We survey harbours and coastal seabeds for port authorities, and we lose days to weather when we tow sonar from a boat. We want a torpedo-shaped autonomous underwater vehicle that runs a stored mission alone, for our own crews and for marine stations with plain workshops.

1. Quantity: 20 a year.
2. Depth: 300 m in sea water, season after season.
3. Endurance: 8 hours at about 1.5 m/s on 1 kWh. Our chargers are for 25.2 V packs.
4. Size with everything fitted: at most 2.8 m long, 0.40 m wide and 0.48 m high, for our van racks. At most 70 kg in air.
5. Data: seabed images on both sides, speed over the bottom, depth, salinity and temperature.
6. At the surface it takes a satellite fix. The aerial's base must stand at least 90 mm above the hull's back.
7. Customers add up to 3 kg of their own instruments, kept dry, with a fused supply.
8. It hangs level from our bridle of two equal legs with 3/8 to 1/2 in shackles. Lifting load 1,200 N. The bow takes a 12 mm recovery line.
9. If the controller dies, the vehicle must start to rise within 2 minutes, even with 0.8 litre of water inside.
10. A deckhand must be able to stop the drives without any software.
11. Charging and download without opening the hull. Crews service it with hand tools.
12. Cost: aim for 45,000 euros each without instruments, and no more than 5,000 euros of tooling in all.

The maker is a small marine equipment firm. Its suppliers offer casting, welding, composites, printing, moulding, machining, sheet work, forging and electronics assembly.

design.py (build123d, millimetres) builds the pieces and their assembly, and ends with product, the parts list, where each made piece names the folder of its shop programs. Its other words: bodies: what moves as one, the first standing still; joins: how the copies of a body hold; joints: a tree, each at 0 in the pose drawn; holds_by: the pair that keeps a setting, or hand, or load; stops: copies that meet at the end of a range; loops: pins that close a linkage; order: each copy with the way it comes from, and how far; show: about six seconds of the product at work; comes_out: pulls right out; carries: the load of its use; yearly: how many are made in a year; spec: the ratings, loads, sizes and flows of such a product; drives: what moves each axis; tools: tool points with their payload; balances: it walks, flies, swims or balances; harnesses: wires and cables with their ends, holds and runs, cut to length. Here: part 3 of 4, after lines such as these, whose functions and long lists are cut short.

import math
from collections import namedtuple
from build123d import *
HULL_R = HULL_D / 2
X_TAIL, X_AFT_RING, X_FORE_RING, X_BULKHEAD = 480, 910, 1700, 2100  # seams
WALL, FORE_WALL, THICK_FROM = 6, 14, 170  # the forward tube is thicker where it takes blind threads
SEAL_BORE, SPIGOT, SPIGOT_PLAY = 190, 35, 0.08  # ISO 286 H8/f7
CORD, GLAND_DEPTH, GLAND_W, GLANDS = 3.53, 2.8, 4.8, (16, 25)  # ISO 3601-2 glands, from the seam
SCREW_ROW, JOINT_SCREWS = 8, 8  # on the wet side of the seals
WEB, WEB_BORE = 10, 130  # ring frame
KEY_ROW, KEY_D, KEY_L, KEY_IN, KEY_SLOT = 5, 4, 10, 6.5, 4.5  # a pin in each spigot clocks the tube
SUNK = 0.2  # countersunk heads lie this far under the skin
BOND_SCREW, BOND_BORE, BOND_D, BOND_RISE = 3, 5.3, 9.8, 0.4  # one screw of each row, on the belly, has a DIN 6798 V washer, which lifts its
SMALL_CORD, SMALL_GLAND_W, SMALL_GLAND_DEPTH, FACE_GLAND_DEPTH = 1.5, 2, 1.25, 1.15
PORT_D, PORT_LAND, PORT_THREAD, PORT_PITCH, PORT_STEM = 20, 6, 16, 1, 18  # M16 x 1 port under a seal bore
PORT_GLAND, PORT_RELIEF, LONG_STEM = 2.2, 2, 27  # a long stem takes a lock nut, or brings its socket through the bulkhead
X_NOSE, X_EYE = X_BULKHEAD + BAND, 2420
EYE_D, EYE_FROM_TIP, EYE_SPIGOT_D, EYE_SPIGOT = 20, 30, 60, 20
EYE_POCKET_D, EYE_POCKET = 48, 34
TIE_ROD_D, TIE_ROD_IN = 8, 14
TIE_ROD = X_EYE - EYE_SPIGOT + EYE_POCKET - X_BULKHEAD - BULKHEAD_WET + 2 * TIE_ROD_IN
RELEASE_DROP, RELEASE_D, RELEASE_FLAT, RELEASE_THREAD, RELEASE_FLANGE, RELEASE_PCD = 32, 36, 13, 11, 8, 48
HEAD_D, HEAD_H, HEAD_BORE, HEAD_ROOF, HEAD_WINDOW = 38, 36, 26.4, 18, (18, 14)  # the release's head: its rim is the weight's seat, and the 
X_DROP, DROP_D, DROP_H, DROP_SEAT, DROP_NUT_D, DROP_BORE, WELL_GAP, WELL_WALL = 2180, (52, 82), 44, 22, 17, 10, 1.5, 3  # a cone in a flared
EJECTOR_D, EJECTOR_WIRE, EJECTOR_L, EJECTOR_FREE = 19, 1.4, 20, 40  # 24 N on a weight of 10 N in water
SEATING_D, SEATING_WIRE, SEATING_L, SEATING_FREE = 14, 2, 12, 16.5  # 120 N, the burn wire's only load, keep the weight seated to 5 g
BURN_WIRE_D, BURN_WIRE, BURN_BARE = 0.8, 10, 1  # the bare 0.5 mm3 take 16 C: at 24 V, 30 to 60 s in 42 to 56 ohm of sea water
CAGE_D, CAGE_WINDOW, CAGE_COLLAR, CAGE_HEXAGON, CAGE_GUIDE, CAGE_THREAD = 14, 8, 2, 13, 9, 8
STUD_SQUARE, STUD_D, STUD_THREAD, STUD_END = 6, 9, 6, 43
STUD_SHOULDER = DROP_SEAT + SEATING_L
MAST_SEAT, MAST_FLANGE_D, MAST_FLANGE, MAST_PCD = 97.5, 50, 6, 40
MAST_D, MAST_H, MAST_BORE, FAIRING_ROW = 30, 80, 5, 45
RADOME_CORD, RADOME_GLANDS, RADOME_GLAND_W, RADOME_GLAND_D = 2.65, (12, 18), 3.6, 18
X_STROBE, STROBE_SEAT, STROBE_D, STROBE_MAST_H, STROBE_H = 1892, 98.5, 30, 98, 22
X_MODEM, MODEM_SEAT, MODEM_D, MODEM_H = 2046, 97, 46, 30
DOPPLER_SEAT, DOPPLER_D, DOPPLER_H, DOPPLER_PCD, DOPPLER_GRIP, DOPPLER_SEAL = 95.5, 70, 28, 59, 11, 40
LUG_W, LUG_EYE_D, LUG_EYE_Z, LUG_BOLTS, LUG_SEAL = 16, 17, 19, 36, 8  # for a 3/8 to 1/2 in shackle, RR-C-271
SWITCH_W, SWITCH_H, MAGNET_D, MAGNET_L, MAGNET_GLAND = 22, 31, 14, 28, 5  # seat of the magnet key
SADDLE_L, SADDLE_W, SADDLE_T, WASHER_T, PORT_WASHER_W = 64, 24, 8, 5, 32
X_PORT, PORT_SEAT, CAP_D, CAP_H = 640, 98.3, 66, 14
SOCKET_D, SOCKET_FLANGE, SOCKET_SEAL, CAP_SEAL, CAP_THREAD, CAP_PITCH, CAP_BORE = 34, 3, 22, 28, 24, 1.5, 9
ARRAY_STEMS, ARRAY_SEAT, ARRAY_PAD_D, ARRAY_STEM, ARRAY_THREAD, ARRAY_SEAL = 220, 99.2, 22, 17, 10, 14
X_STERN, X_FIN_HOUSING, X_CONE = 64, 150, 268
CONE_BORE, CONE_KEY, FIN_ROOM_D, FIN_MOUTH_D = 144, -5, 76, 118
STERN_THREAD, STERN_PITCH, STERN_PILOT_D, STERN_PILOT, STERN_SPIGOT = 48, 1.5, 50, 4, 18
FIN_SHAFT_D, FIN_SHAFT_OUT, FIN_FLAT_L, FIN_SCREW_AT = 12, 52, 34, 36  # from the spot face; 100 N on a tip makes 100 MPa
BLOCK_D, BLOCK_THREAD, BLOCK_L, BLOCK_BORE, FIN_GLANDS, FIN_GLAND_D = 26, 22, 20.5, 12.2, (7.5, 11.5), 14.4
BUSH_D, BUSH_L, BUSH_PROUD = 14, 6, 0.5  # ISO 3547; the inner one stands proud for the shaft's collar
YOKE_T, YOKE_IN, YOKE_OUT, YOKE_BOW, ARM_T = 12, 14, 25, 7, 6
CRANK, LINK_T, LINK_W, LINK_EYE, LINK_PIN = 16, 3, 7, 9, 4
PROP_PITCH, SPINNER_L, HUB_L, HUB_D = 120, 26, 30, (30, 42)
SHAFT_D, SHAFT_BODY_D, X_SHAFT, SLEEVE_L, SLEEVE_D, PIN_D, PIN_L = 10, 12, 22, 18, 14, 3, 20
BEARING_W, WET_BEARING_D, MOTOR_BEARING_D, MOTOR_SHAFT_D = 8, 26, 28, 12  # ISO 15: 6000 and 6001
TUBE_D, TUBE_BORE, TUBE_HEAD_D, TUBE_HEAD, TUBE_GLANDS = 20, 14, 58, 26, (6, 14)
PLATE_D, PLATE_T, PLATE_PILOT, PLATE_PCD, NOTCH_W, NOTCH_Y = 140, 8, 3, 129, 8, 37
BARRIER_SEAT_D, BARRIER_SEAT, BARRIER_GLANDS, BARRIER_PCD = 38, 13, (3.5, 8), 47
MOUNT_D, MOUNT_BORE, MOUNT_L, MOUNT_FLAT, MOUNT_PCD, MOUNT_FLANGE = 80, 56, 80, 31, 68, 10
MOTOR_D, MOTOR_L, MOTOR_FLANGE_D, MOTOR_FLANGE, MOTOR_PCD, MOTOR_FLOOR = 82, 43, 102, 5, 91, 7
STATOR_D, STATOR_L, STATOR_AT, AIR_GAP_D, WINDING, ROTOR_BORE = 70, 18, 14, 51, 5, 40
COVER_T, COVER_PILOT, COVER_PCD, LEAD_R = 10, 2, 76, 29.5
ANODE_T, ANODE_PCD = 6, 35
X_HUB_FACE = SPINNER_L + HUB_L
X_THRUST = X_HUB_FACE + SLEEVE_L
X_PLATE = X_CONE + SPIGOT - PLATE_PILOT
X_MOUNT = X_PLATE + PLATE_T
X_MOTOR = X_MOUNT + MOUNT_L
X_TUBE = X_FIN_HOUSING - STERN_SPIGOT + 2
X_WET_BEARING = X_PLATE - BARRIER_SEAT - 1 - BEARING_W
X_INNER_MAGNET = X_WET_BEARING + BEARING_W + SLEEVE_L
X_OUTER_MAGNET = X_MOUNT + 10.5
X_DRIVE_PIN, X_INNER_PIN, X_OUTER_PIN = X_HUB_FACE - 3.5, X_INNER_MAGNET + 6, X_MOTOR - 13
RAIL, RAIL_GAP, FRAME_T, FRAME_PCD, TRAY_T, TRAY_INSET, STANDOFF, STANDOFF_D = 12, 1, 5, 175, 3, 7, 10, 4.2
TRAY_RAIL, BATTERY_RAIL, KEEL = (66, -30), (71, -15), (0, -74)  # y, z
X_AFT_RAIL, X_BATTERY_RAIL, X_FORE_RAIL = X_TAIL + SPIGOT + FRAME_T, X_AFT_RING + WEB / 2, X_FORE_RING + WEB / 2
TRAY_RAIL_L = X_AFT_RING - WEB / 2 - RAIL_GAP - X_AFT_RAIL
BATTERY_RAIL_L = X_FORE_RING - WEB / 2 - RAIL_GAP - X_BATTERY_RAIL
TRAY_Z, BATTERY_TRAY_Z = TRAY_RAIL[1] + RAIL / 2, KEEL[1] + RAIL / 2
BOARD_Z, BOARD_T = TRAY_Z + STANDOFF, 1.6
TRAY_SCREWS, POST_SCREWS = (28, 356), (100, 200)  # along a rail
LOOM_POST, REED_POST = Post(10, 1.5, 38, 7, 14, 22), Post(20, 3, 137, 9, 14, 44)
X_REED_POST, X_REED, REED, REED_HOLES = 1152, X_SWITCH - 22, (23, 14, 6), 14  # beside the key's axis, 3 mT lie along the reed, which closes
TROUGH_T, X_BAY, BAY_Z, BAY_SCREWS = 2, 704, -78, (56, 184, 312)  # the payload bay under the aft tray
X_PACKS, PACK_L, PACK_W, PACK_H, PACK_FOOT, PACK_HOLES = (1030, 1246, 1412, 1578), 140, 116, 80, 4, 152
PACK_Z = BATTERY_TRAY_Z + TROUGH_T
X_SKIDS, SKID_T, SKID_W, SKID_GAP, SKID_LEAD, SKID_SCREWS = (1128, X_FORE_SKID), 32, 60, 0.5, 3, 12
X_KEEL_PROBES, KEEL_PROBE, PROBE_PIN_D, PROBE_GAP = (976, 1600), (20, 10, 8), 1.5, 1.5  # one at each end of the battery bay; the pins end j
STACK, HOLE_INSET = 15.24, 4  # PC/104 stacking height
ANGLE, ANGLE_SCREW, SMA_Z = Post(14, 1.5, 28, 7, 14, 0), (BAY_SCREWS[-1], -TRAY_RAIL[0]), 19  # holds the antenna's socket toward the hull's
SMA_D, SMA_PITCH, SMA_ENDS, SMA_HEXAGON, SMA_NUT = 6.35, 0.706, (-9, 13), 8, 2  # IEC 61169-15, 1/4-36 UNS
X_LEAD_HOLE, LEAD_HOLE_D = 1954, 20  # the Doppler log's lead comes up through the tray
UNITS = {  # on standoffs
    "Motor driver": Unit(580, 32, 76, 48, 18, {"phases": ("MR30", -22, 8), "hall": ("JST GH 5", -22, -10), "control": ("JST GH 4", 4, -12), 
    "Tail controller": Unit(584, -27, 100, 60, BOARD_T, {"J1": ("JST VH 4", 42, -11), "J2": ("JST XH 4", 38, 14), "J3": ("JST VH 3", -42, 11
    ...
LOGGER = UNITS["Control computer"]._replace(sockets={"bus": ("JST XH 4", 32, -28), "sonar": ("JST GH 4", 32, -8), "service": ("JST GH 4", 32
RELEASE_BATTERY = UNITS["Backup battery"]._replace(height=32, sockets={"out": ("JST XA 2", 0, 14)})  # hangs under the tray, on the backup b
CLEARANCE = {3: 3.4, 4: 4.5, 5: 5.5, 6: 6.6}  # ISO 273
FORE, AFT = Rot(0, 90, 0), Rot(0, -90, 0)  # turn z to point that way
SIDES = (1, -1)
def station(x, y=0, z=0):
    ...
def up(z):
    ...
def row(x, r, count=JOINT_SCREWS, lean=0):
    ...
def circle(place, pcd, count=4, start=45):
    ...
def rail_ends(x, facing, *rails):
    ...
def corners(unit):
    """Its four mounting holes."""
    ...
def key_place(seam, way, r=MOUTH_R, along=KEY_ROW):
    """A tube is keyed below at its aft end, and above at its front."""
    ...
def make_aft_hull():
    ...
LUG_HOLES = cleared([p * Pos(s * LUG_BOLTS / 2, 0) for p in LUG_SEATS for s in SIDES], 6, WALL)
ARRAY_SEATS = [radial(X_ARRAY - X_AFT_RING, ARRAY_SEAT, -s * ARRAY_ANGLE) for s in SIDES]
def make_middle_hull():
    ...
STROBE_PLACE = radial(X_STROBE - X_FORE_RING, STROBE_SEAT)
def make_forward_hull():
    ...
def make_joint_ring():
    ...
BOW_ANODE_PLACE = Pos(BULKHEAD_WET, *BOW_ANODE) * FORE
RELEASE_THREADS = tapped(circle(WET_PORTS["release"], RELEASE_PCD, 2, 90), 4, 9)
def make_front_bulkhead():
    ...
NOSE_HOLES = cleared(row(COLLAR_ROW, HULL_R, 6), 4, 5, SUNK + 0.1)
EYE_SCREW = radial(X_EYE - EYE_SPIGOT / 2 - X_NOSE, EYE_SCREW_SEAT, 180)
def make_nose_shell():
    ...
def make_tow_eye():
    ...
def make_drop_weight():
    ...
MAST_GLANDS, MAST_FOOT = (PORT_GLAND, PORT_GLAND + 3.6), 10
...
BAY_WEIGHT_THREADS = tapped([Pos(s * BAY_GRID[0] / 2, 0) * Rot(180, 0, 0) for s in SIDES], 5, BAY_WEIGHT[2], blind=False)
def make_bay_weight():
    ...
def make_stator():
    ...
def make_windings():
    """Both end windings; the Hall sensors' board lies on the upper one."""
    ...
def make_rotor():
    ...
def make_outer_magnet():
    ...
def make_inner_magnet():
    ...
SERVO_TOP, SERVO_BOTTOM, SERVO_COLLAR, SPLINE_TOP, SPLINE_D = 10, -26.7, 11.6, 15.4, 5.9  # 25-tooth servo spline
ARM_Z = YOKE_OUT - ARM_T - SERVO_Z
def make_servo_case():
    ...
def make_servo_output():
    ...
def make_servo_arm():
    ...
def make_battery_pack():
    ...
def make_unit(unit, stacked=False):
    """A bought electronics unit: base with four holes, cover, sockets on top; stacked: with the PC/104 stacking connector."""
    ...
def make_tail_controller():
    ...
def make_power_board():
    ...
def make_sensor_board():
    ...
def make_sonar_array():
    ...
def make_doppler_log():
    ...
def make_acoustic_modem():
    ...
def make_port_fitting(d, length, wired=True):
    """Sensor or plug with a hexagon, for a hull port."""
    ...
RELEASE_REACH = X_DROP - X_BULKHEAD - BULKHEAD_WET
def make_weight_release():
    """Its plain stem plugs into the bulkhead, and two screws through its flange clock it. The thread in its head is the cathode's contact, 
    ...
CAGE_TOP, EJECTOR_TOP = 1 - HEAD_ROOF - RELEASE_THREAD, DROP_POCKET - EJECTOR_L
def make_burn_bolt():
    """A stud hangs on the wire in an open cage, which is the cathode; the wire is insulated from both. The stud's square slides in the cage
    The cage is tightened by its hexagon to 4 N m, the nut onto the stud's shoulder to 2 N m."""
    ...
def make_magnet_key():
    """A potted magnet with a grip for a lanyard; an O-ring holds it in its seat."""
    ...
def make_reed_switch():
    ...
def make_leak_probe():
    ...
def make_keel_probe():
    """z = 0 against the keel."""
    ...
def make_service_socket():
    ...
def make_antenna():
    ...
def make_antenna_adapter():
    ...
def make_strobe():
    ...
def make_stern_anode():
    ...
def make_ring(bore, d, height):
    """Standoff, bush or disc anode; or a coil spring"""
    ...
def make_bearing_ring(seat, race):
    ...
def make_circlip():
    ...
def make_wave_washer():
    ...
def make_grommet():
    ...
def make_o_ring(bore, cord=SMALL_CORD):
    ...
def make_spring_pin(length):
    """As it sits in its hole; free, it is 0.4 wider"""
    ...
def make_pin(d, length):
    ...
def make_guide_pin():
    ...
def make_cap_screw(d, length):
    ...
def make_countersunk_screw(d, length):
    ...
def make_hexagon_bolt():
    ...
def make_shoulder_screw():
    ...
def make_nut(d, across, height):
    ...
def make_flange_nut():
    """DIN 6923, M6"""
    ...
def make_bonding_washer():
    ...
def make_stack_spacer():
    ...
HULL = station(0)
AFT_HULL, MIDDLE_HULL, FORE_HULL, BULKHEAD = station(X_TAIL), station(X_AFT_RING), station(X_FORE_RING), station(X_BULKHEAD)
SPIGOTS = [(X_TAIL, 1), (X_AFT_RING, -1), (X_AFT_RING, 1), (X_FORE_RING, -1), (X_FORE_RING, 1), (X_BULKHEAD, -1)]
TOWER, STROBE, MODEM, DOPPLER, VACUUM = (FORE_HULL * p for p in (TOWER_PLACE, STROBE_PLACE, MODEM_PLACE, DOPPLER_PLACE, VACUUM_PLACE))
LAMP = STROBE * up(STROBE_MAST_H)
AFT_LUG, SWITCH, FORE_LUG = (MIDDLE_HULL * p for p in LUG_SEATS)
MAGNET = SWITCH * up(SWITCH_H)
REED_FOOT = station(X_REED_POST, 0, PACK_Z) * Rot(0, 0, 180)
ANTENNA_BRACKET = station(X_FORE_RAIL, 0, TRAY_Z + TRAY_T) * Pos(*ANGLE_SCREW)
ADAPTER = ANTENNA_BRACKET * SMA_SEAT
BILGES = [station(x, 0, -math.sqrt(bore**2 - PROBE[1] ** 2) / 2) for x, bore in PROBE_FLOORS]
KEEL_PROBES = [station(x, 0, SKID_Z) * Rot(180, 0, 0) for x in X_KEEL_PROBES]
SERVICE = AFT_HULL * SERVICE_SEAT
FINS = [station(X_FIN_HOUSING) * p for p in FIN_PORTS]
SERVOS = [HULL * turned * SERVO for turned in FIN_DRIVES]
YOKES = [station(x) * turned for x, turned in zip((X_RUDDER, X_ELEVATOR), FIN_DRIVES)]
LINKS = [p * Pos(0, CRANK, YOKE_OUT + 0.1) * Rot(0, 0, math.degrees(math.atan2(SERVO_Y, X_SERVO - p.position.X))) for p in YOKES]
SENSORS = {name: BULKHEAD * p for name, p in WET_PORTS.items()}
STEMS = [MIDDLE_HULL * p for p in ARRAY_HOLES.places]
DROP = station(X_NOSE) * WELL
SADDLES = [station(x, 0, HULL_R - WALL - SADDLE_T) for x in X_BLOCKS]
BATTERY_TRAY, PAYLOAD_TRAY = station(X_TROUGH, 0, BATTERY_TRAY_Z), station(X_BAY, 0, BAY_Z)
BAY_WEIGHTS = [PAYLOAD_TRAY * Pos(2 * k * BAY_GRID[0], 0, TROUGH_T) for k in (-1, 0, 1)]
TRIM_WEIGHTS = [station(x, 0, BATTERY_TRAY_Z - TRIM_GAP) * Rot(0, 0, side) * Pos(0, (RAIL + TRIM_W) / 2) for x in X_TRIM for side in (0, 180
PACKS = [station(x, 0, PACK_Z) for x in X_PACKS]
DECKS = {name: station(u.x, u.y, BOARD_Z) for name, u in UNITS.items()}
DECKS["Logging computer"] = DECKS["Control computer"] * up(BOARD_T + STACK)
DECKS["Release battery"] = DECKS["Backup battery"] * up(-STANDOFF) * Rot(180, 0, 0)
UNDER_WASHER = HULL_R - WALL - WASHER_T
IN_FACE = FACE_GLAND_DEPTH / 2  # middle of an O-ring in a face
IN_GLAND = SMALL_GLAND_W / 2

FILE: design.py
def joint_heads(rows):
    return [HULL * p * up(BOND_RISE * (k == BOND_SCREW) - SUNK) for places in rows for k, p in enumerate(places)]


def on_trays(stations, z):
    return [station(x + at, s * TRAY_RAIL[0], TRAY_Z + TRAY_T + z) for x in (X_AFT_RAIL, X_FORE_RAIL) for at in stations for s in SIDES]


AT = {
    "Hull O-ring": [station(x + way * (at + GLAND_W / 2)) * FORE for x, way in SPIGOTS for at in GLANDS],
    "Hull screw": joint_heads(row(x + way * SCREW_ROW, HULL_R) for x, way in SPIGOTS),
    "Key pin": [HULL * key_place(x, way) * up(-KEY_IN) for x, way in SPIGOTS],
    "Tail O-ring": [station(X_CONE + at + GLAND_W / 2) * FORE for at in GLANDS],
    "Tail screw": joint_heads([cone_row(0)]),
    "Nose screw": [station(X_NOSE) * p * up(-SUNK - 0.1) for p in NOSE_HOLES.places],
    "Port O-ring": [p * up(-PORT_GLAND - IN_GLAND) for p in (STROBE, LAMP, MODEM, VACUUM, *SENSORS.values())] + [TOWER * up(-at - IN_GLAND) for at in MAST_GLANDS]
    + [station(X_TUBE + at + IN_GLAND) * FORE for at in TUBE_GLANDS],
    "Block O-ring": [p * up(-PORT_GLAND - IN_GLAND) for p in FINS],
    "Shaft O-ring": [p * up(-at - IN_GLAND) for p in FINS for at in FIN_GLANDS],
    "Fin bush": [p * up(z - BUSH_L) for p in FINS for z in (0, INNER_BUSH)],
    "Release screw": [BULKHEAD * p * up(RELEASE_FLANGE) for p in RELEASE_THREADS.places],
    "Barrier O-ring": [station(X_PLATE - at - IN_GLAND) * FORE for at in BARRIER_GLANDS],
    "Fin screw": [p * FIN_SCREW for p in FINS],
    "Link pin": [p for yoke, servo in zip(YOKES, SERVOS) for p in (servo * Pos(0, CRANK, ARM_Z + ARM_T), yoke * Pos(0, CRANK, YOKE_OUT))],
    "Servo screw": [s * p * up(2.5) for s in SERVOS for p in SERVO_EARS],
    "Arm screw": [s * up(ARM_Z + ARM_T) for s in SERVOS],
    "Bracket screw": [s * p * up(PLATE_T) for s in SERVOS for p in BRACKET_FEET],
    "Barrier screw": [station(X_MOUNT) * p for p in BARRIER_HOLES.places],
    "Mount screw": circle(station(X_PLATE) * AFT, MOUNT_PCD),
    "Plate screw": circle(station(X_MOUNT) * FORE, PLATE_PCD),
    "Motor screw": circle(station(X_MOTOR + MOTOR_FLANGE) * FORE, MOTOR_PCD),
    "Cover screw": circle(station(X_MOTOR + MOTOR_L + COVER_T) * FORE, COVER_PCD),
    "Wet bearing": [station(x) * FORE for x in (X_THRUST, X_WET_BEARING)],
    "Motor bearing": [station(X_MOTOR + x) * FORE for x in (MOTOR_FLOOR - BEARING_W, MOTOR_L - COVER_PILOT)],
    "Stern anode screw": circle(station(X_STERN - ANODE_T + SUNK) * AFT, ANODE_PCD, 2, 0),
    "Frame screw": circle(station(X_AFT_RAIL) * FORE, FRAME_PCD),
    "Tray rail": [station(x, s * TRAY_RAIL[0], TRAY_RAIL[1]) for x in (X_AFT_RAIL, X_FORE_RAIL) for s in SIDES],
    "Battery rail": [station(X_BATTERY_RAIL, s * BATTERY_RAIL[0], BATTERY_RAIL[1]) for s in SIDES],
    "Aft rail screw": [HULL * p for p in rail_ends(X_AFT_RAIL - FRAME_T, AFT, TRAY_RAIL)],
    "Rail screw": [HULL * p for p in rail_ends(X_BATTERY_RAIL - WEB + SUNK, AFT, BATTERY_RAIL, KEEL) + rail_ends(X_FORE_RAIL - WEB + SUNK, AFT, TRAY_RAIL)],
    "Guide pin": [HULL * p for end, *rails in ((X_AFT_RAIL + TRAY_RAIL_L, TRAY_RAIL), (X_FORE_RAIL + TRAY_RAIL_L, TRAY_RAIL), (X_BATTERY_RAIL + BATTERY_RAIL_L, BATTERY_RAIL, KEEL))
                  for p in rail_ends(end - GUIDE_PIN_IN, FORE, *rails)],
    "Tray screw": on_trays(TRAY_SCREWS, 0),
    "Loom post": on_trays(POST_SCREWS, 0),
    "Post screw": on_trays(POST_SCREWS, LOOM_POST.thickness),
    "Standoff": [DECKS[name] * c * up(-STANDOFF) for name, u in UNITS.items() for c in corners(u)],
    "Board screw": [DECKS[name.replace("Control", "Logging")] * c * up(BOARD_T) for name, u in UNITS.items() for c in corners(u)],
    "Release battery screw": [DECKS["Release battery"] * c * up(BOARD_T) for c in corners(RELEASE_BATTERY)],
    "Stack spacer": [DECKS["Control computer"] * c * up(BOARD_T) for c in corners(LOGGER)],
    "Trough screw": [BATTERY_TRAY * p for p in TROUGH_BRIM_HOLES.places],
    "Pack screw": [station(x, 0, PACK_Z + PACK_FOOT) for x in X_PACK_SCREWS],
    "Battery skid": [station(x, 0, SKID_Z) for x in X_SKIDS],

    "Skid screw": [station(x, 0, SKID_Z) * p * up(-SKID_SUNK) for x in X_SKIDS for p in SKID_HOLES.places],
    "Trim weight": TRIM_WEIGHTS,
    "Trim screw": [weight * TRIM_HOLE.places[0] for weight in TRIM_WEIGHTS],
    "Bay screw": [PAYLOAD_TRAY * p for p in BAY_BRIM_HOLES.places],
    "Bay weight screw": [weight * p * up(TROUGH_T) for weight in BAY_WEIGHTS for p in BAY_WEIGHT_THREADS.places],
    "Reed screw": [REED_FOOT * p * up(REED[2] / 2) for p in REED_THREADS.places],
    "Mast screw": circle(TOWER * up(MAST_FLANGE), MAST_PCD),
    "Antenna O-ring": [TOWER * up(MAST_H + at + RADOME_GLAND_W / 2) for at in RADOME_GLANDS],
    "Antenna cover screw": [TOWER * up(MAST_H) * p * up(-2 * SUNK) for p in RADOME_HOLES.places],
    "Fairing screw": [TOWER * p * up(-2 * SUNK) for p in FAIRING_HOLES.places],
    "Doppler screw": circle(DOPPLER * up(DOPPLER_GRIP), DOPPLER_PCD),
    "Lug O-ring": [MIDDLE_HULL * p * up(IN_FACE) for p in LUG_HOLES.places],
    "Lug bolt": [under * p for under in SADDLES for p in SADDLE_HOLES.places],
    "Array saddle": [p * up(UNDER_WASHER - ARRAY_SEAT) for p in STEMS],
    "Stem saddle": [station(x, 0, HULL_R - FORE_WALL - WASHER_T) for x in (X_STROBE, X_MODEM)],
    "Array nut": [p * up(UNDER_WASHER - ARRAY_SEAT) * Rot(180, 0, 0) for p in STEMS],
    "Probe screw": [p * up(KEEL_PROBE[2]) for p in KEEL_PROBES],
}
AT["Bonding washer"] = (AT["Hull screw"] + AT["Tail screw"])[BOND_SCREW::JOINT_SCREWS]


def copies(piece, places):
    return [place * piece for place in places]


if __name__ == "__main__":
    assembly = Compound(children=[
        MIDDLE_HULL * make_middle_hull(),  # Middle hull-1
        AFT_HULL * make_aft_hull(),  # Aft hull-1
        FORE_HULL * make_forward_hull(),  # Forward hull-1
        *copies(make_joint_ring(), [MIDDLE_HULL, FORE_HULL]),  # Joint ring
        BULKHEAD * make_front_bulkhead(),  # Front bulkhead-1
        *copies(make_o_ring(SEAL_BORE - 2 * GLAND_DEPTH, CORD), AT["Hull O-ring"]),  # Hull O-ring
        *copies(make_countersunk_screw(5, 12), AT["Hull screw"]),  # Hull screw
        *copies(make_bonding_washer(), AT["Bonding washer"]),  # Bonding washer
        *copies(make_pin(KEY_D, KEY_L), AT["Key pin"]),  # Key pin
        station(X_NOSE) * make_nose_shell(),  # Nose shell-1
        *copies(make_countersunk_screw(4, 10), AT["Nose screw"]),  # Nose screw
        station(X_EYE) * make_tow_eye(),  # Tow eye-1
        station(X_NOSE) * EYE_SCREW * make_countersunk_screw(4, 16),  # Eye screw-1
        station(X_EYE - EYE_SPIGOT + EYE_POCKET + TIE_ROD_IN) * FORE * make_pin(TIE_ROD_D, -TIE_ROD),  # Tie rod-1
        SENSORS["depth"] * make_port_fitting(20, 26),  # Depth sensor-1
        SENSORS["water"] * make_port_fitting(22, 110),  # Water sensor-1
        SENSORS["spare"] * make_port_fitting(16, 10, wired=False),  # Blanking plug-1
        SENSORS["release"] * make_weight_release(),  # Weight release-1
        *copies(make_cap_screw(4, 16), AT["Release screw"]),  # Release screw
        DROP * make_drop_weight(),  # Drop weight-1
        DROP * make_burn_bolt(),  # Burn bolt-1
        DROP * up(EJECTOR_TOP) * make_ring(EJECTOR_D - 2 * EJECTOR_WIRE, EJECTOR_D, EJECTOR_L),  # Ejector spring-1
        DROP * up(DROP_SEAT) * make_ring(SEATING_D - 2 * SEATING_WIRE, SEATING_D, SEATING_L),  # Seating spring-1
        DROP * up(STUD_SHOULDER) * make_flange_nut(),  # Weight nut-1
        BULKHEAD * BOW_ANODE_PLACE * make_ring(CLEARANCE[5], 30, 8),  # Bow anode-1
        BULKHEAD * BOW_ANODE_PLACE * up(8) * make_cap_screw(5, 16),  # Bow anode screw-1
        *copies(make_o_ring(PORT_D - 2 * SMALL_GLAND_DEPTH), AT["Port O-ring"]),  # Port O-ring

        TOWER * make_antenna_mast(),  # Antenna mast-1
        *copies(make_cap_screw(4, 12), AT["Mast screw"]),  # Mast screw
        TOWER * up(MAST_TOP) * make_antenna(),  # Antenna-1
        *copies(make_o_ring(RADOME_GLAND_D, RADOME_CORD), AT["Antenna O-ring"]),  # Antenna O-ring
        TOWER * up(MAST_H) * make_antenna_cover(),  # Antenna cover-1
        *copies(make_countersunk_screw(3, 8), AT["Antenna cover screw"]),  # Antenna cover screw
        TOWER * make_tower_fairing(),  # Tower fairing-1
        *copies(make_countersunk_screw(4, 10), AT["Fairing screw"]),  # Fairing screw
        STROBE * make_strobe_mast(),  # Strobe mast-1
        LAMP * make_strobe(),  # Strobe-1
        VACUUM * make_port_fitting(16, 14, wired=False),  # Vacuum plug-1
        MODEM * make_acoustic_modem(),  # Acoustic modem-1
        *copies(make_stem_saddle(), AT["Stem saddle"]),  # Stem saddle
        *copies(make_nut(PORT_THREAD, 24, 8), [p * Rot(180, 0, 0) for p in AT["Stem saddle"]]),  # Stem nut
        DOPPLER * make_doppler_log(),  # Doppler log-1
        DOPPLER * up(IN_FACE) * make_o_ring(DOPPLER_SEAL),  # Doppler O-ring-1
        *copies(make_cap_screw(4, 16), AT["Doppler screw"]),  # Doppler screw
        AFT_LUG * make_lifting_lug(),  # Lifting lug-1
        FORE_LUG * make_lifting_lug(),  # Forward lifting lug-1
        SWITCH * make_switch_block(),  # Switch block-1
        MAGNET * make_magnet_key(),  # Magnet key-1
        MAGNET * up(-MAGNET_GLAND - IN_GLAND) * make_o_ring(MAGNET_D - 2 * SMALL_GLAND_DEPTH),  # Key O-ring-1
        *copies(make_o_ring(LUG_SEAL), AT["Lug O-ring"]),  # Lug O-ring
        *copies(make_lug_saddle(), SADDLES),  # Lug saddle
        *copies(make_hexagon_bolt(), AT["Lug bolt"]),  # Lug bolt
        *copies(make_sonar_array(), [MIDDLE_HULL * p for p in ARRAY_SEATS]),  # Sonar array
        *copies(make_o_ring(ARRAY_SEAL), [p * up(IN_FACE) for p in STEMS]),  # Array O-ring
        *copies(make_array_saddle(), AT["Array saddle"]),  # Array saddle
        *copies(make_nut(ARRAY_THREAD, 16, 5), AT["Array nut"]),  # Array nut
        SERVICE * make_service_socket(),  # Service socket-1
        SERVICE * up(IN_FACE) * make_o_ring(SOCKET_SEAL),  # Socket O-ring-1
        SERVICE * up(UNDER_WASHER - PORT_SEAT) * make_port_saddle(),  # Port saddle-1
        SERVICE * up(UNDER_WASHER - PORT_SEAT) * Rot(180, 0, 0) * make_nut(PORT_THREAD, 24, 8),  # Socket nut-1
        SERVICE * up(SOCKET_FLANGE - IN_FACE) * make_o_ring(CAP_SEAL),  # Cap O-ring-1
        SERVICE * up(SOCKET_FLANGE) * make_port_cap(),  # Port cap-1

        station(X_CONE) * make_tail_cone(),  # Tail cone-1
        *copies(make_leak_probe(), BILGES),  # Leak probe
        station(X_FIN_HOUSING) * make_fin_housing(),  # Fin housing-1
        *copies(make_o_ring(CONE_BORE - 2 * GLAND_DEPTH, CORD), AT["Tail O-ring"]),  # Tail O-ring
        *copies(make_countersunk_screw(5, 16), AT["Tail screw"]),  # Tail screw
        station(X_STERN) * make_stern_cone(),  # Stern cone-1
        station(X_STERN) * AFT * make_stern_anode(),  # Stern anode-1
        *copies(make_countersunk_screw(3, 12), AT["Stern anode screw"]),  # Stern anode screw
        *copies(make_rudder_fin(), FINS[:2]),  # Rudder fin
        *copies(make_elevator_fin(), FINS[2:]),  # Elevator fin
        *copies(make_countersunk_screw(3, 10), AT["Fin screw"]),  # Fin screw
        *copies(make_rudder_shaft(), FINS[:2]),  # Rudder shaft
        *copies(make_elevator_shaft(), FINS[2:]),  # Elevator shaft
        *copies(make_seal_block(), FINS),  # Seal block
        *copies(make_o_ring(BLOCK_D - 2 * SMALL_GLAND_DEPTH), AT["Block O-ring"]),  # Block O-ring
        *copies(make_ring(FIN_SHAFT_D + 0.03, BUSH_D + 0.04, BUSH_L), AT["Fin bush"]),  # Fin bush
        *copies(make_o_ring(FIN_SHAFT_D), AT["Shaft O-ring"]),  # Shaft O-ring
        *copies(make_yoke(), YOKES),  # Yoke
        LINKS[0] * make_rudder_link(),  # Rudder link-1
        LINKS[1] * make_elevator_link(),  # Elevator link-1
        *copies(make_shoulder_screw(), AT["Link pin"]),  # Link pin
        *copies(make_servo_bracket(), SERVOS),  # Servo bracket
        *copies(make_cap_screw(4, 16), AT["Bracket screw"]),  # Bracket screw
        *copies(make_servo_case(), SERVOS),  # Servo case
        *copies(make_servo_output(), SERVOS),  # Servo output
        *copies(make_cap_screw(3, 8), AT["Servo screw"]),  # Servo screw
        *copies(make_servo_arm(), [p * up(ARM_Z) for p in SERVOS]),  # Servo arm
        *copies(make_cap_screw(3, 6), AT["Arm screw"]),  # Arm screw

        station(SPINNER_L) * make_propeller(),  # Propeller-1
        HULL * make_spinner(),  # Spinner-1
        station(SPINNER_SEAT) * AFT * make_cap_screw(5, 20),  # End screw-1
        station(X_SHAFT) * make_propeller_shaft(),  # Propeller shaft-1
        *copies(make_spring_pin(PIN_L), [station(x, 0, -PIN_L / 2) for x in (X_DRIVE_PIN, X_INNER_PIN)]),  # Drive pin
        *copies(make_shaft_sleeve(), [station(X_HUB_FACE), station(X_INNER_MAGNET - SLEEVE_L)]),  # Shaft sleeve
        *copies(make_bearing_ring(SHAFT_D, 14.5), AT["Wet bearing"]),  # Wet bearing inner
        *copies(make_bearing_ring(WET_BEARING_D, 14.6), AT["Wet bearing"]),  # Wet bearing outer
        station(X_THRUST) * AFT * make_circlip(),  # Circlip-1
        station(X_TUBE) * make_stern_tube(),  # Stern tube-1
        station(X_INNER_MAGNET) * make_inner_magnet(),  # Inner magnet-1
        station(X_PLATE) * make_drive_plate(),  # Drive plate-1
        *copies(make_cap_screw(4, 12), AT["Plate screw"]),  # Plate screw
        station(X_MOUNT) * make_coupling_barrier(),  # Coupling barrier-1
        *copies(make_o_ring(BARRIER_SEAT_D - 2 * SMALL_GLAND_DEPTH), AT["Barrier O-ring"]),  # Barrier O-ring
        *copies(make_cap_screw(4, 20), AT["Barrier screw"]),  # Barrier screw
        station(X_OUTER_MAGNET) * make_outer_magnet(),  # Outer magnet-1
        station(X_OUTER_PIN, 0, -12) * make_spring_pin(24),  # Coupling pin-1
        station(X_MOUNT) * make_motor_mount(),  # Motor mount-1
        *copies(make_cap_screw(4, 16), AT["Mount screw"]),  # Mount screw
        station(X_MOTOR) * make_motor_housing(),  # Motor housing-1
        *copies(make_cap_screw(4, 12), AT["Motor screw"]),  # Motor screw
        station(X_MOTOR + STATOR_AT) * FORE * make_stator(),  # Motor stator-1
        station(X_MOTOR + STATOR_AT) * FORE * make_windings(),  # Motor windings-1
        station(X_MOTOR + ROTOR_AT) * FORE * make_rotor(),  # Motor rotor-1
        station(X_MOTOR) * make_motor_shaft(),  # Motor shaft-1
        *copies(make_bearing_ring(MOTOR_SHAFT_D, 16.5), AT["Motor bearing"]),  # Motor bearing inner
        *copies(make_bearing_ring(MOTOR_BEARING_D, 16.6), AT["Motor bearing"]),  # Motor bearing outer
        AT["Motor bearing"][1] * up(BEARING_W) * make_wave_washer(),  # Wave washer-1
        station(X_MOTOR + MOTOR_L) * make_motor_cover(),  # Motor cover-1
        *copies(make_cap_screw(3, 16), AT["Cover screw"]),  # Cover screw

        station(X_TAIL + SPIGOT) * FORE * make_tail_frame(),  # Tail frame-1
        *copies(make_cap_screw(4, 12), AT["Frame screw"]),  # Frame screw
        *copies(make_tray_rail(), AT["Tray rail"]),  # Tray rail
        *copies(make_battery_rail(), AT["Battery rail"]),  # Battery rail
        station(X_BATTERY_RAIL, *KEEL) * make_keel_rail(),  # Keel rail-1
        *copies(make_cap_screw(5, 16), AT["Aft rail screw"]),  # Aft rail screw
        *copies(make_countersunk_screw(5, 20), AT["Rail screw"]),  # Rail screw
        *copies(make_guide_pin(), AT["Guide pin"]),  # Guide pin
        station(X_AFT_RAIL, 0, TRAY_Z) * make_aft_tray(),  # Aft tray-1
        BATTERY_TRAY * make_battery_tray(),  # Battery tray-1
        *copies(make_cap_screw(4, 12), AT["Trough screw"]),  # Trough screw
        PAYLOAD_TRAY * make_payload_tray(),  # Payload tray-1
        *copies(make_cap_screw(4, 12), AT["Bay screw"]),  # Bay screw
        *copies(make_bay_weight(), BAY_WEIGHTS),  # Bay weight
        *copies(make_cap_screw(5, 16), AT["Bay weight screw"]),  # Bay weight screw
        REED_FOOT * make_reed_post(),  # Reed post-1
        REED_FOOT * up(REED_POST.thickness) * make_cap_screw(4, 16),  # Reed post screw-1
        REED_FOOT * REED_SEAT * make_reed_switch(),  # Reed switch-1
        *copies(make_cap_screw(3, 6), AT["Reed screw"]),  # Reed screw
        station(X_FORE_RAIL, 0, TRAY_Z) * make_forward_tray(),  # Forward tray-1
        station(X_LEAD_HOLE, 0, TRAY_Z) * make_grommet(),  # Grommet-1
        *copies(make_cap_screw(4, 12), AT["Tray screw"]),  # Tray screw
        *copies(make_loom_post(), AT["Loom post"]),  # Loom post
        *copies(make_cap_screw(4, 12), AT["Post screw"]),  # Post screw
        ANTENNA_BRACKET * make_antenna_bracket(),  # Antenna bracket-1
        ANTENNA_BRACKET * up(ANGLE.thickness) * make_cap_screw(4, 12),  # Antenna bracket screw-1
        ADAPTER * make_antenna_adapter(),  # Antenna adapter-1
        ADAPTER * up(ANGLE.thickness) * make_nut(SMA_D, SMA_HEXAGON, SMA_NUT),  # Adapter nut-1
        *copies(make_ring(3, STANDOFF_D, STANDOFF), AT["Standoff"]),  # Standoff
        DECKS["Motor driver"] * make_unit(UNITS["Motor driver"]),  # Motor driver-1
        DECKS["Tail controller"] * make_tail_controller(),  # Tail controller-1
        DECKS["Control computer"] * make_unit(UNITS["Control computer"], stacked=True),  # Control computer-1
        *copies(make_stack_spacer(), AT["Stack spacer"]),  # Stack spacer
        DECKS["Logging computer"] * make_unit(LOGGER),  # Logging computer-1
        DECKS["Power board"] * make_power_board(),  # Power board-1
        DECKS["Sonar processor"] * make_unit(UNITS["Sonar processor"]),  # Sonar processor-1
        DECKS["Backup battery"] * make_unit(UNITS["Backup battery"]),  # Backup battery-1
        DECKS["Radio unit"] * make_unit(UNITS["Radio unit"]),  # Radio unit-1
        DECKS["Attitude unit"] * make_unit(UNITS["Attitude unit"]),  # Attitude unit-1
        DECKS["Sensor board"] * make_sensor_board(),  # Sensor board-1
        *copies(make_cap_screw(3, 6), AT["Board screw"]),  # Board screw
        DECKS["Release battery"] * make_unit(RELEASE_BATTERY),  # Release battery-1
        *copies(make_cap_screw(3, 6), AT["Release battery screw"]),  # Release battery screw
        *copies(make_battery_pack(), PACKS),  # Battery pack
        *copies(make_cap_screw(5, 16), AT["Pack screw"]),  # Pack screw
        *copies(make_battery_skid(), AT["Battery skid"]),  # Battery skid
        *copies(make_countersunk_screw(4, 20), AT["Skid screw"]),  # Skid screw
        *copies(make_keel_probe(), KEEL_PROBES),  # Keel probe
        *copies(make_cap_screw(4, 16), AT["Probe screw"]),  # Probe screw
        *copies(make_trim_weight(), AT["Trim weight"]),  # Trim weight
        *copies(make_cap_screw(4, 40), AT["Trim screw"]),  # Trim screw
    ])


# ================================================================ product
ALUMINIUM, SHEET, STAINLESS, TITANIUM, BRASS, ACETAL = "aluminium 6061-T6", "aluminium 5052-H32", "stainless steel 316", "titanium grade 2", "brass C260", "acetal (POM)"
YELLOW, ORANGE, RED, BLACK, GREY = "#ecd84a paint", "#dc3c10 paint", "#c0301e paint", "#18181a paint", "anodised aluminium"
MOTOR = "frameless torque motor 70 x 18, bore 40, 1.25 N m, Hall sensors, 24 V 200 W"
SERVO_NAME = "hobby servo standard 65 g, digital, steel gears, magnetic encoder, 7.4 V, 3.2 N m"
COUPLING = "permanent magnet coupling 2.5 N m, encased"
FORWARD, BACK, ABOVE, BELOW = [1, 0, 0], [-1, 0, 0], [0, 0, 1], [0, 0, -1]


def made(material, finish, *names):
    return {name: {"folder": name.lower().replace(" ", "_"), "material": material, "finish": finish} for name in names}


def stainless(size, *names):
    return {name: {"bought": size, "material": STAINLESS, "finish": "stainless steel"} for name in names}


def seal(name, bore, cord=SMALL_CORD):
    return {name: {"bought": f"ORING {bore:g}x{cord:g}", "material": "rubber NBR", "finish": "black rubber"}}


def unit(name, sold_as, material, finish, grams, *threads):
    return {name: {"bought": sold_as, "material": material, "finish": finish, "grams": grams, **({"threads": list(threads)} if threads else {})}}


def thread(male, d, pitch, start, end):
    start, end = (p if isinstance(p, list) else [0, 0, p] for p in (start, end))
    return {"male": male, "d": d, "pitch": pitch, "from": start, "to": end}


STEM_THREAD, LONG_THREAD = (thread(True, PORT_THREAD, PORT_PITCH, -PORT_LAND - PORT_RELIEF, -length) for length in (PORT_STEM, LONG_STEM))
PIECES = {
    **made(ALUMINIUM, YELLOW, "Aft hull", "Middle hull", "Forward hull", "Front bulkhead", "Tail cone", "Fin housing"),
    **made(ALUMINIUM, GREY, "Joint ring", "Antenna mast", "Stern cone", "Seal block", "Drive plate", "Motor mount", "Motor housing", "Motor cover",
           "Servo bracket", "Lug saddle", "Array saddle", "Port saddle", "Stem saddle", "Tray rail", "Battery rail", "Keel rail"),
    **made(ALUMINIUM, BLACK, "Lifting lug", "Switch block"),
    "Forward lifting lug": {"folder": "lifting_lug", "material": ALUMINIUM, "finish": YELLOW},
    **made(ALUMINIUM, ORANGE, "Strobe mast"),
    **made(SHEET, GREY, "Tail frame", "Aft tray", "Battery tray", "Forward tray", "Payload tray", "Loom post", "Reed post", "Antenna bracket"),
    **made(STAINLESS, "stainless steel", "Tow eye", "Propeller shaft", "Shaft sleeve", "Motor shaft", "Rudder shaft", "Elevator shaft", "Yoke"),
    **made(BRASS, "brass", "Rudder link", "Elevator link"),
    **made(TITANIUM, "titanium", "Coupling barrier", "Stern tube"),  # the water that stands in the coupling wets no aluminium
    **made(ACETAL, "black plastic", "Antenna cover", "Port cap", "Battery skid"),
    **made("PA12", YELLOW, "Nose shell", "Spinner"),
    **made("PA12", ORANGE, "Tower fairing"),
    **made("PA12", RED, "Rudder fin", "Elevator fin"),
    **made("PA12", "dark grey paint", "Propeller"),
    **made("mild steel S235", "zinc steel", "Trim weight", "Bay weight"),
    **made("mild steel S235", YELLOW, "Drop weight"),
    **made("FR4", "green plastic", "Tail controller", "Power board", "Sensor board"),
    # Hull and tail screws go into bare threads with conductive zinc paste, which keeps the sea out.
    # In each row a serrated washer bites into a bare countersink, so every tube, ring and cone is bonded to both anodes, by 1 ohm or less.
    **unit("Bonding washer", "serrated lock washer for countersunk heads, DIN 6798 V 5.3, A4", STAINLESS, "stainless steel", 0.2),
    **stainless("ISO10642 M5x12", "Hull screw"),
    **stainless("ISO10642 M5x16", "Tail screw"),
    **stainless("ISO10642 M4x10 with locking patch", "Nose screw", "Fairing screw"),
    **stainless("ISO10642 M4x16 with locking patch", "Eye screw"),
    **stainless("ISO10642 M3x8 with locking patch", "Antenna cover screw"),
    **stainless("ISO10642 M3x10 with locking patch", "Fin screw"),
    **stainless("ISO10642 M3x12 with locking patch", "Stern anode screw"),
    **stainless("ISO4762 M3x6 with locking patch", "Board screw", "Release battery screw", "Arm screw", "Reed screw"),
    **stainless("ISO4762 M3x8 with locking patch", "Servo screw"),
    **stainless("ISO4762 M3x16", "Cover screw"),
    **stainless("ISO4762 M4x12", "Mast screw", "Plate screw", "Motor screw", "Frame screw"),
    **stainless("ISO4762 M4x12 with locking patch", "Tray screw", "Post screw", "Trough screw", "Bay screw", "Antenna bracket screw"),
    **stainless("ISO4762 M4x16 with locking patch", "Doppler screw", "Bracket screw", "Mount screw", "Release screw", "Reed post screw", "Probe screw"),
    **stainless("ISO4762 M4x20", "Barrier screw"),
    **stainless("ISO4762 M4x40 with locking patch", "Trim screw"),
    **stainless("ISO4762 M5x16 with locking patch", "Bow anode screw", "Aft rail screw", "Pack screw", "Bay weight screw"),
    **stainless("ISO10642 M4x20 with locking patch", "Skid screw"),
    **stainless("ISO10642 M5x20 with locking patch", "Rail screw"),
    **stainless("ISO4762 M5x20 with locking patch", "End screw"),
    **stainless("ISO4017 M6x25 with locking patch", "Lug bolt"),
    **unit("Weight nut", "flange nut M6, smooth, A4, DIN 6923, with locking patch", STAINLESS, "stainless steel", 3.8, thread(False, STUD_THREAD, 1, 0, 6)),
    # Fine-pitch lock nuts; only their outside sizes are those of ISO 4035
    **stainless("ISO4035 M10x1 with thread lock", "Array nut"),
    **stainless("ISO4035 M16x1 with thread lock", "Socket nut", "Stem nut"),
    **stainless(f"ROD M8x{TIE_ROD}", "Tie rod"),
    **unit("Drive pin", "slotted spring pin ISO 8752 3 x 20, heavy duty, stainless", STAINLESS, "stainless steel", 0.7),
    **unit("Coupling pin", "slotted spring pin ISO 8752 3 x 24, heavy duty, stainless", STAINLESS, "stainless steel", 0.8),
    **unit("Guide pin", "locating pin 5 x 24 with a tapered nose and a grooved shank", STAINLESS, "stainless steel", 3.4),
    **unit("Key pin", "grooved pin ISO 8741 4 x 10, grooved over half its length", STAINLESS, "stainless steel", 1),
    **unit("Fin bush", "polymer plain bearing bush 12 x 14 x 6 for sea water, ISO 3547, 75 MPa", "PPS-GF40", "grey plastic", 0.4),
    **unit("Ejector spring", f"compression spring {EJECTOR_WIRE} x {EJECTOR_D} x {EJECTOR_FREE} free, 5 coils, closed and ground, 1.2 N/mm", STAINLESS, "stainless steel", 4.7),
    **unit("Seating spring", f"compression spring {SEATING_WIRE} x {SEATING_D} x {SEATING_FREE} free, 3 coils, closed and ground, 27 N/mm", STAINLESS, "stainless steel", 4.3),
    **stainless("STANDOFF M3x10", "Standoff"),
    **{f"Wet bearing {ring}": {"bought": "BEARING 6000", "material": "zirconia ceramic", "finish": "white plastic"} for ring in ("inner", "outer")},
    **{f"Motor bearing {ring}": {"bought": "BEARING 6001"} for ring in ("inner", "outer")},
    # O-rings are sized as fitted; on the shelf the first two are AS568-262 and -253, 4 and 2 % smaller
    **seal("Hull O-ring", SEAL_BORE - 2 * GLAND_DEPTH, CORD),
    **seal("Tail O-ring", CONE_BORE - 2 * GLAND_DEPTH, CORD),
    **seal("Antenna O-ring", RADOME_GLAND_D, RADOME_CORD),
    **seal("Port O-ring", PORT_D - 2 * SMALL_GLAND_DEPTH),
    **seal("Barrier O-ring", BARRIER_SEAT_D - 2 * SMALL_GLAND_DEPTH),
    **seal("Block O-ring", BLOCK_D - 2 * SMALL_GLAND_DEPTH),
    **seal("Key O-ring", MAGNET_D - 2 * SMALL_GLAND_DEPTH),
    **seal("Shaft O-ring", FIN_SHAFT_D),
    **seal("Lug O-ring", LUG_SEAL),
    **seal("Array O-ring", ARRAY_SEAL),
    **seal("Socket O-ring", SOCKET_SEAL),
    **seal("Cap O-ring", CAP_SEAL),
    **seal("Doppler O-ring", DOPPLER_SEAL),
    "Circlip": {"bought": "bore circlip DIN 472 26 x 1.2, groove 27.2 x 1.3", "material": STAINLESS, "finish": "stainless steel", "grams": 1.6},
    "Wave washer": {"bought": "wave spring washer for bearing 6001, 27.6 x 23 x 0.3, 40 N", "material": "spring steel", "finish": "steel", "grams": 0.4, "flexible": True},
    **unit("Bow anode", "zinc disc anode 30 x 8", "zinc", "zinc", 39),
    **unit("Stern anode", "zinc ring anode 47 x 20 x 6", "zinc", "zinc", 56),
    **unit("Grommet", "push-in rubber grommet 14 x 20 x 3", "rubber EPDM", "black rubber", 1.5),
    **unit("Stack spacer", "PC/104 hexagon standoff M3 x 15.24, male-female", "brass", "nickel", 3, thread(True, 3, 0.5, 0, -6), thread(False, 3, 0.5, STACK, STACK - 7)),
    **unit("Motor stator", MOTOR, "laminated silicon steel", "steel", 161),
    **unit("Motor windings", MOTOR, "copper, potted", "copper", 113),
    **unit("Motor rotor", MOTOR, "steel ring with neodymium magnets", "nickel", 112),
    **unit("Outer magnet", COUPLING, "steel with neodymium magnets, sealed in a 316 can", "stainless steel", 480),
    **unit("Inner magnet", COUPLING, "steel with neodymium magnets, sealed in a 316 can", "stainless steel", 195),
    **unit("Servo case", SERVO_NAME, "pa6, glass-filled", "black plastic", 63),
    **unit("Servo output", SERVO_NAME, "steel", "steel", 2, thread(False, 3, 0.5, SPLINE_TOP, SPLINE_TOP - 5)),
    **unit("Servo arm", "servo arm, 25-tooth spline, 16 mm", "aluminium", GREY, 3, thread(False, 3, 0.5, [0, CRANK, ARM_T], [0, CRANK, 0])),
    **unit("Link pin", "shoulder screw 4 x 3.2, M3, with locking patch", STAINLESS, "stainless steel", 1.3, thread(True, 3, 0.5, 0, -5)),
    **unit("Battery pack", "lithium-ion battery 25.2 V 250 Wh, with protection, thermistor, fuse, and a charger that lets in 1 A at most", "aluminium", "#2c4f8c paint", 2500),
    **unit("Backup battery", "lithium-ion battery 7.2 V 24 Wh, with protection, thermistor and charger", "ABS", "blue plastic", 130),
    **unit("Release battery", "lithium primary battery 24 V 19 Wh, 1 A, in a case, with fuse and protection diode", "ABS", "blue plastic", 115),
    **unit("Motor driver", "brushless motor driver 30 V 15 A, Hall inputs, on a heat sink", "aluminium", BLACK, 110),
    **unit("Control computer", "PC/104 computer 24 V 6 W", "FR4", "dark green plastic", 130),
    **unit("Logging computer", "PC/104 computer with solid-state disk 24 V 8 W", "FR4", "dark green plastic", 140),
    **unit("Sonar processor", "side-scan sonar processor with two Ethernet ports, two boards in a screen, 24 V 12 W", "aluminium", GREY, 260),
    **unit("Radio unit", "GNSS, satellite and WLAN radio unit 5 V 3 W", "aluminium", GREY, 60),
    **unit("Attitude unit", "attitude and heading unit 5 V 0.5 W", "aluminium", "orange paint", 45),
    **unit("Antenna", "GNSS, satellite and WLAN helix antenna", "ABS", "white plastic", 20, thread(True, AERIAL_THREAD, 1.25, 0, -AERIAL_STEM)),
    **unit("Antenna adapter", "SMA bulkhead connector, socket to socket, 50 ohm", "brass", "gold", 4, thread(True, SMA_D, SMA_PITCH, 0, SMA_ENDS[1])),

    **unit("Adapter nut", "SMA panel nut 1/4-36 with thread lock", "brass", "gold", 0.4, thread(False, SMA_D, SMA_PITCH, 0, SMA_NUT)),
    **unit("Strobe", "potted LED strobe 5 V 2 W on an M16 x 1 bulkhead stem, 300 m", "polyurethane", "clear", 30, STEM_THREAD),
    **unit("Magnet key", "potted magnet key, neodymium N45 12 x 20", ACETAL, "black plastic", 22),
    **unit("Reed switch", "reed switch in a flanged case, normally open, 10 to 15 AT, 100 V 0.5 A", "PA6-GF30", "black plastic", 3),
    **unit("Leak probe", "self-adhesive water leak probe, two contacts under a sponge", "FR4", "blue plastic", 1),
    **unit("Keel probe", "screw-on water leak probe, two stainless pins in a moulded block", "PA6-GF30", "black plastic", 3),
    **unit("Acoustic modem", "potted acoustic modem head 24 V 5 W, 300 m", "polyurethane", "black rubber", 130, LONG_THREAD),
    **unit("Doppler log", "potted Doppler velocity log 1 MHz 24 V 4 W, 300 m", "polyurethane", "black plastic", 200),
    **unit("Sonar array", "potted side-scan transducer 600 kHz, 300 m", "polyurethane", "#3c3c30 plastic", 320,
           *[thread(True, ARRAY_THREAD, 1, [s * ARRAY_STEMS / 2, 0, -2], [s * ARRAY_STEMS / 2, 0, -ARRAY_STEM]) for s in SIDES]),
    **unit("Depth sensor", "sealed pressure sensor 50 bar, 5 V", "titanium", "titanium", 60, LONG_THREAD),
    **unit("Water sensor", "potted conductivity and temperature probe 5 V, 300 m", "polyurethane", "black plastic", 95, LONG_THREAD),
    **unit("Vacuum plug", "vacuum and pressure relief vent plug M16 x 1, hard anodised", "aluminium", GREY, 22, STEM_THREAD),
    **unit("Blanking plug", "blanking plug M16 x 1 for a payload's port", "titanium", "titanium", 35, STEM_THREAD),
    **unit("Weight release", "potted burn-wire release, flanged, 30 V 1 A, 300 m", ACETAL, "black plastic", 135,
           thread(False, CAGE_THREAD, 1.25, [RELEASE_FLAT - HEAD_ROOF, 0, RELEASE_REACH], [RELEASE_FLAT - HEAD_ROOF - RELEASE_THREAD, 0, RELEASE_REACH])),
    **unit("Burn bolt", f"caged burn-wire link M8 to M6, {BURN_WIRE_D} mm hard-drawn wire sheathed in PEEK but for {BURN_BARE} mm, breaks at 580 N", STAINLESS, "stainless steel", 39,
           thread(True, CAGE_THREAD, 1.25, -HEAD_ROOF, CAGE_TOP), thread(True, STUD_THREAD, 1, STUD_SHOULDER, STUD_END)),
    **unit("Service socket", "underwater bulkhead socket, 6 poles, 10 A, hard anodised", "aluminium", GREY, 24, thread(True, PORT_THREAD, PORT_PITCH, -2, -20),
           thread(True, CAP_THREAD, CAP_PITCH, SOCKET_FLANGE, SOCKET_FLANGE + CAP_BORE - 1.5)),
}


def point(place, z=0):
    return [round(v, 3) for v in (place * up(z)).position]


def way(place, length=1):
    return [round(v * length, 5) for v in place.z_axis.direction]


PIECES["Seal block"]["threads"] = [thread(True, BLOCK_THREAD, PORT_PITCH, -PORT_LAND - PORT_RELIEF, -BLOCK_L)]
PIECES["Strobe mast"]["threads"] = [LONG_THREAD]
PIECES["Forward hull"]["threads"] = [thread(False, PORT_THREAD, PORT_PITCH, point(STROBE_PLACE, -PORT_LAND), point(STROBE_PLACE, -FORE_WALL))]
PIECES["Stern cone"]["threads"] = [thread(False, STERN_THREAD, STERN_PITCH, [STERN_L - STERN_PILOT - 1, 0, 0], [STERN_L - STERN_SPIGOT - 1, 0, 0])]
PIECES["Fin housing"]["threads"] = [thread(True, STERN_THREAD, STERN_PITCH, [-STERN_PILOT - 3, 0, 0], [-STERN_SPIGOT, 0, 0]),
                                    *[thread(False, BLOCK_THREAD, PORT_PITCH, point(p, -PORT_LAND), point(p, -BLOCK_L)) for p in FIN_PORTS]]


def named(piece, first=1, last=None):
    return [f"{piece}-{k}" for k in range(first, (last or len(AT[piece])) + 1)]


def put(names, side=None, travel=40):
    names = [names] if isinstance(names, str) else names
    return {"put": names, "from": side, "travel": travel} if side else {"put": names}


def each(piece, first=1, last=None, travel=30):
    """Screws and pins, each along its own axis; those that are parallel share a step."""
    steps = {}
    for name, place in zip(named(piece, first, last), AT[piece][first - 1:]):
        steps.setdefault(tuple(way(place)), []).append(name)
    return [put(names, list(side), travel) for side, names in steps.items()]


def group(name, *steps):
    return {"group": name, "steps": list(steps)}


def inside(name, place, lift, out):
    """Brought along the bore of a tube, then outward onto its stem."""
    return {"put": [name], "path": [way(place, -lift), [out, 0, 0]]}


def into_bilge(k, out):
    return {"put": [f"Leak probe-{k}"], "path": [[0, 0, 30], [out, 0, 0]]}


def into_port(copy, place, ring, *more):
    name = copy.lower().replace("-", " ")
    return [group(name, put(copy), put(f"Port O-ring-{ring}", way(place, -1), 30), *more), put("@" + name, way(place))]


def fin_servo(k):
    servo = SERVOS[k - 1]
    return [group(f"servo {k}", put(f"Servo bracket-{k}"), put([f"Servo case-{k}", f"Servo output-{k}"], way(servo), 50), *each("Servo screw", 4 * k - 3, 4 * k),
                  put(f"Servo arm-{k}", way(servo), 20), *each("Arm screw", k, k)),
            put(f"@servo {k}", way(servo * Rot(-90, 0, 0)), 50), *each("Bracket screw", 2 * k - 1, 2 * k)]


def cartridge(k):
    """Seals, bushes and shaft go into a seal block on the bench; then it is screwed into its port."""
    out, inward = way(FINS[k - 1]), way(FINS[k - 1], -1)
    return [group(f"cartridge {k}", put(f"Seal block-{k}"), put(f"Block O-ring-{k}", inward, 25), put(named("Shaft O-ring", 2 * k - 1, 2 * k), inward, 20),
                  put(f"Fin bush-{2 * k - 1}", out, 20), put(f"Fin bush-{2 * k}", inward, 20), put(FIN_NAMES[k - 1].format("shaft"), inward, 80)),
            put(f"@cartridge {k}", out, 60)]


def fin_axis(k, link_name):
    """Through the housing's open mouth the yoke is set on one shaft's square, and held there while the other goes in."""
    across = way(YOKES[k - 1])
    return [*cartridge(2 * k - 1), group(f"yoke {k}", put(f"Yoke-{k}"), put(link_name, across, 20), *each("Link pin", 2 * k, 2 * k)),
            {"put": [f"@yoke {k}"], "path": [way(YOKES[k - 1], -SQUARE_L - 0.5), [160, 0, 0]]}, *cartridge(2 * k)]


def loaded_tray(k, tray_name, first, last):
    """Guide pins, tray, posts and units first to last of an equipment tray."""
    names = list(UNITS)[first - 1:last]
    stack = [put(named("Stack spacer"), ABOVE), put("Logging computer-1", ABOVE)] if "Control computer" in names else []
    return [*each("Guide pin", 2 * k - 1, 2 * k),
            group(tray_name.lower(), put(tray_name + "-1"), put(named("Standoff", 4 * first - 3, 4 * last), BELOW, 15), *([] if stack else [put("Grommet-1", ABOVE, 10)]),
                  put([name + "-1" for name in names], ABOVE), *stack, *each("Board screw", 4 * first - 3, 4 * last)),
            put("@" + tray_name.lower(), FORWARD, 400), *each("Tray screw", 4 * k - 3, 4 * k), put(named("Loom post", 4 * k - 3, 4 * k), ABOVE), *each("Post screw", 4 * k - 3, 4 * k)]


def joint_screws(k):
    return [*each("Bonding washer", k, k), *each("Hull screw", JOINT_SCREWS * (k - 1) + 1, JOINT_SCREWS * k)]


FIN_NAMES = ["Rudder {}-1", "Rudder {}-2", "Elevator {}-1", "Elevator {}-2"]
ORDER = [
    put("Fin housing-1"), put(named("Tail O-ring"), FORWARD), *fin_axis(2, "Elevator link-1"), *fin_axis(1, "Rudder link-1"),
    group("drive",
          put("Stern tube-1"), put(named("Port O-ring", 11, 12), BACK),
          group("wet shaft", put("Propeller shaft-1"), put(["Wet bearing inner-2", "Wet bearing outer-2"], FORWARD, 60), put("Shaft sleeve-2", FORWARD, 50), put("Inner magnet-1", FORWARD), put("Drive pin-2", ABOVE)),
          put("@wet shaft", FORWARD, 300), put("Drive plate-1", FORWARD, 70),
          group("barrier", put("Coupling barrier-1"), put(named("Barrier O-ring"), BACK, 20)), put("@barrier", FORWARD, 80), *each("Barrier screw"),
          put("Motor mount-1", FORWARD, 60), *each("Mount screw"),
          group("motor", put("Motor housing-1"), put(["Motor stator-1", "Motor windings-1"], FORWARD),
                group("rotor", put("Motor shaft-1"), put("Motor rotor-1", FORWARD, 50), put(["Motor bearing inner-1", "Motor bearing outer-1"], BACK), put(["Motor bearing inner-2", "Motor bearing outer-2"], FORWARD)),
                put("@rotor", FORWARD, 80), put("Wave washer-1", FORWARD), put("Motor cover-1", FORWARD), *each("Cover screw"), put("Outer magnet-1", BACK), put("Coupling pin-1", ABOVE)),
          put("@motor", FORWARD, 90), *each("Motor screw"),
          *fin_servo(1), *fin_servo(2)),
    put("@drive", FORWARD, 300), *each("Plate screw"), *each("Link pin", 1, 1), *each("Link pin", 3, 3),
    put("Stern cone-1", BACK, 140), put(["Wet bearing inner-1", "Wet bearing outer-1"], BACK, 70), put("Circlip-1", BACK, 60), put("Stern anode-1", BACK, 50), *each("Stern anode screw"),
    group("cone", put("Tail cone-1"), *each("Key pin", 1, 1), into_bilge(1, 100)),
    put("@cone", FORWARD, 190), *each("Bonding washer", 7, 7), *each("Tail screw"), put(named("Hull O-ring", 1, 2), FORWARD),
    group("aft chassis", put("Tail frame-1"), put(named("Tray rail", 1, 2), FORWARD), *each("Aft rail screw"), *loaded_tray(1, "Aft tray", 1, 4)),
    put("@aft chassis", FORWARD, 60), *each("Frame screw"),
    group("payload", put("Payload tray-1"), put(named("Bay weight", 1, 3), ABOVE, 50), *each("Bay weight screw")), put("@payload", BELOW), *each("Bay screw"),
    group("aft section", put("Aft hull-1"), into_bilge(2, 250), put("Socket O-ring-1", ABOVE), put("Service socket-1", ABOVE), inside("Port saddle-1", SERVICE, 25, -200), inside("Socket nut-1", SERVICE, 25, -200),
          put("Cap O-ring-1", ABOVE), put("Port cap-1", ABOVE)),
    put("@aft section", FORWARD, 450), *joint_screws(1),
    group("battery chassis", put("Joint ring-1"), *each("Key pin", 2, 3), put(named("Hull O-ring", 3, 4), BACK), put(named("Hull O-ring", 5, 6), FORWARD),
          put([*named("Battery rail"), "Keel rail-1"], FORWARD), *each("Rail screw", 1, 3), *each("Guide pin", 5, 7), put(named("Battery skid"), BELOW), *each("Skid screw"),
          put(named("Keel probe", 1, 2), BELOW), *each("Probe screw"),
          put("Battery tray-1", ABOVE, 80), *each("Trough screw"), put(named("Battery pack", 1, 4), ABOVE, 140), *each("Pack screw"),
          put("Reed post-1", ABOVE, 100), put("Reed post screw-1", ABOVE), put("Reed switch-1", ABOVE), *each("Reed screw"),
          put(named("Trim weight")[::2], [0, 1, 0]), put(named("Trim weight")[1::2], [0, -1, 0]), *each("Trim screw", travel=50)),
    put("@battery chassis", FORWARD, 60), *joint_screws(2),
    group("middle section", put("Middle hull-1"), put(named("Lug O-ring"), ABOVE), put(["Lifting lug-1", "Switch block-1", "Forward lifting lug-1"], ABOVE),
          *[inside(name, under, 30, out) for k, (under, out) in enumerate(zip(SADDLES, (-170, -270, 400)), 1) for name in (f"Lug saddle-{k}", *named("Lug bolt", 2 * k - 1, 2 * k))],
          *[step for k in (1, 2) for step in (put(named("Array O-ring", 2 * k - 1, 2 * k), way(STEMS[2 * k - 1])), put(f"Sonar array-{k}", way(STEMS[2 * k - 1])))],
          *[inside(f"Array {part}-{k}", p, 25, 420 if k % 2 else -220) for k, p in enumerate(STEMS, 1) for part in ("saddle", "nut")]),
    put("@middle section", FORWARD, 810), *joint_screws(3),
    group("forward chassis", put("Joint ring-2"), *each("Key pin", 4, 5), put(named("Hull O-ring", 7, 8), BACK), put(named("Hull O-ring", 9, 10), FORWARD),
          put(named("Tray rail", 3, 4), FORWARD), *each("Rail screw", 4, 5), *loaded_tray(2, "Forward tray", 5, 9), put("Release battery-1", BELOW, 60), *each("Release battery screw"),
          put("Antenna bracket-1", ABOVE), put("Antenna bracket screw-1", ABOVE), put("Antenna adapter-1", BACK, 20), put("Adapter nut-1", FORWARD, 20)),
    put("@forward chassis", FORWARD, 60), *joint_screws(4),
    group("forward section", put("Forward hull-1"), into_bilge(3, -100), into_bilge(4, 100),
          group("mast", put("Antenna mast-1"), put(named("Port O-ring", 9, 10), BELOW, 20), put(named("Antenna O-ring"), ABOVE, 20), put("Antenna-1", ABOVE), put("Antenna cover-1", ABOVE, 90), *each("Antenna cover screw")),
          put("@mast", ABOVE), *each("Mast screw"), *into_port("Strobe mast-1", STROBE, 1, *into_port("Strobe-1", LAMP, 2)),
          *into_port("Acoustic modem-1", MODEM, 3), *into_port("Vacuum plug-1", VACUUM, 4),
          *[inside(f"Stem {part}-{k}", p, 20, out) for k, (p, out) in enumerate(zip(AT["Stem saddle"], (-220, 90)), 1) for part in ("saddle", "nut")],
          put("Tower fairing-1", ABOVE, 190), *each("Fairing screw"), put("Doppler O-ring-1", BELOW), put("Doppler log-1", BELOW), *each("Doppler screw")),
    put("@forward section", FORWARD, 420), *joint_screws(5),
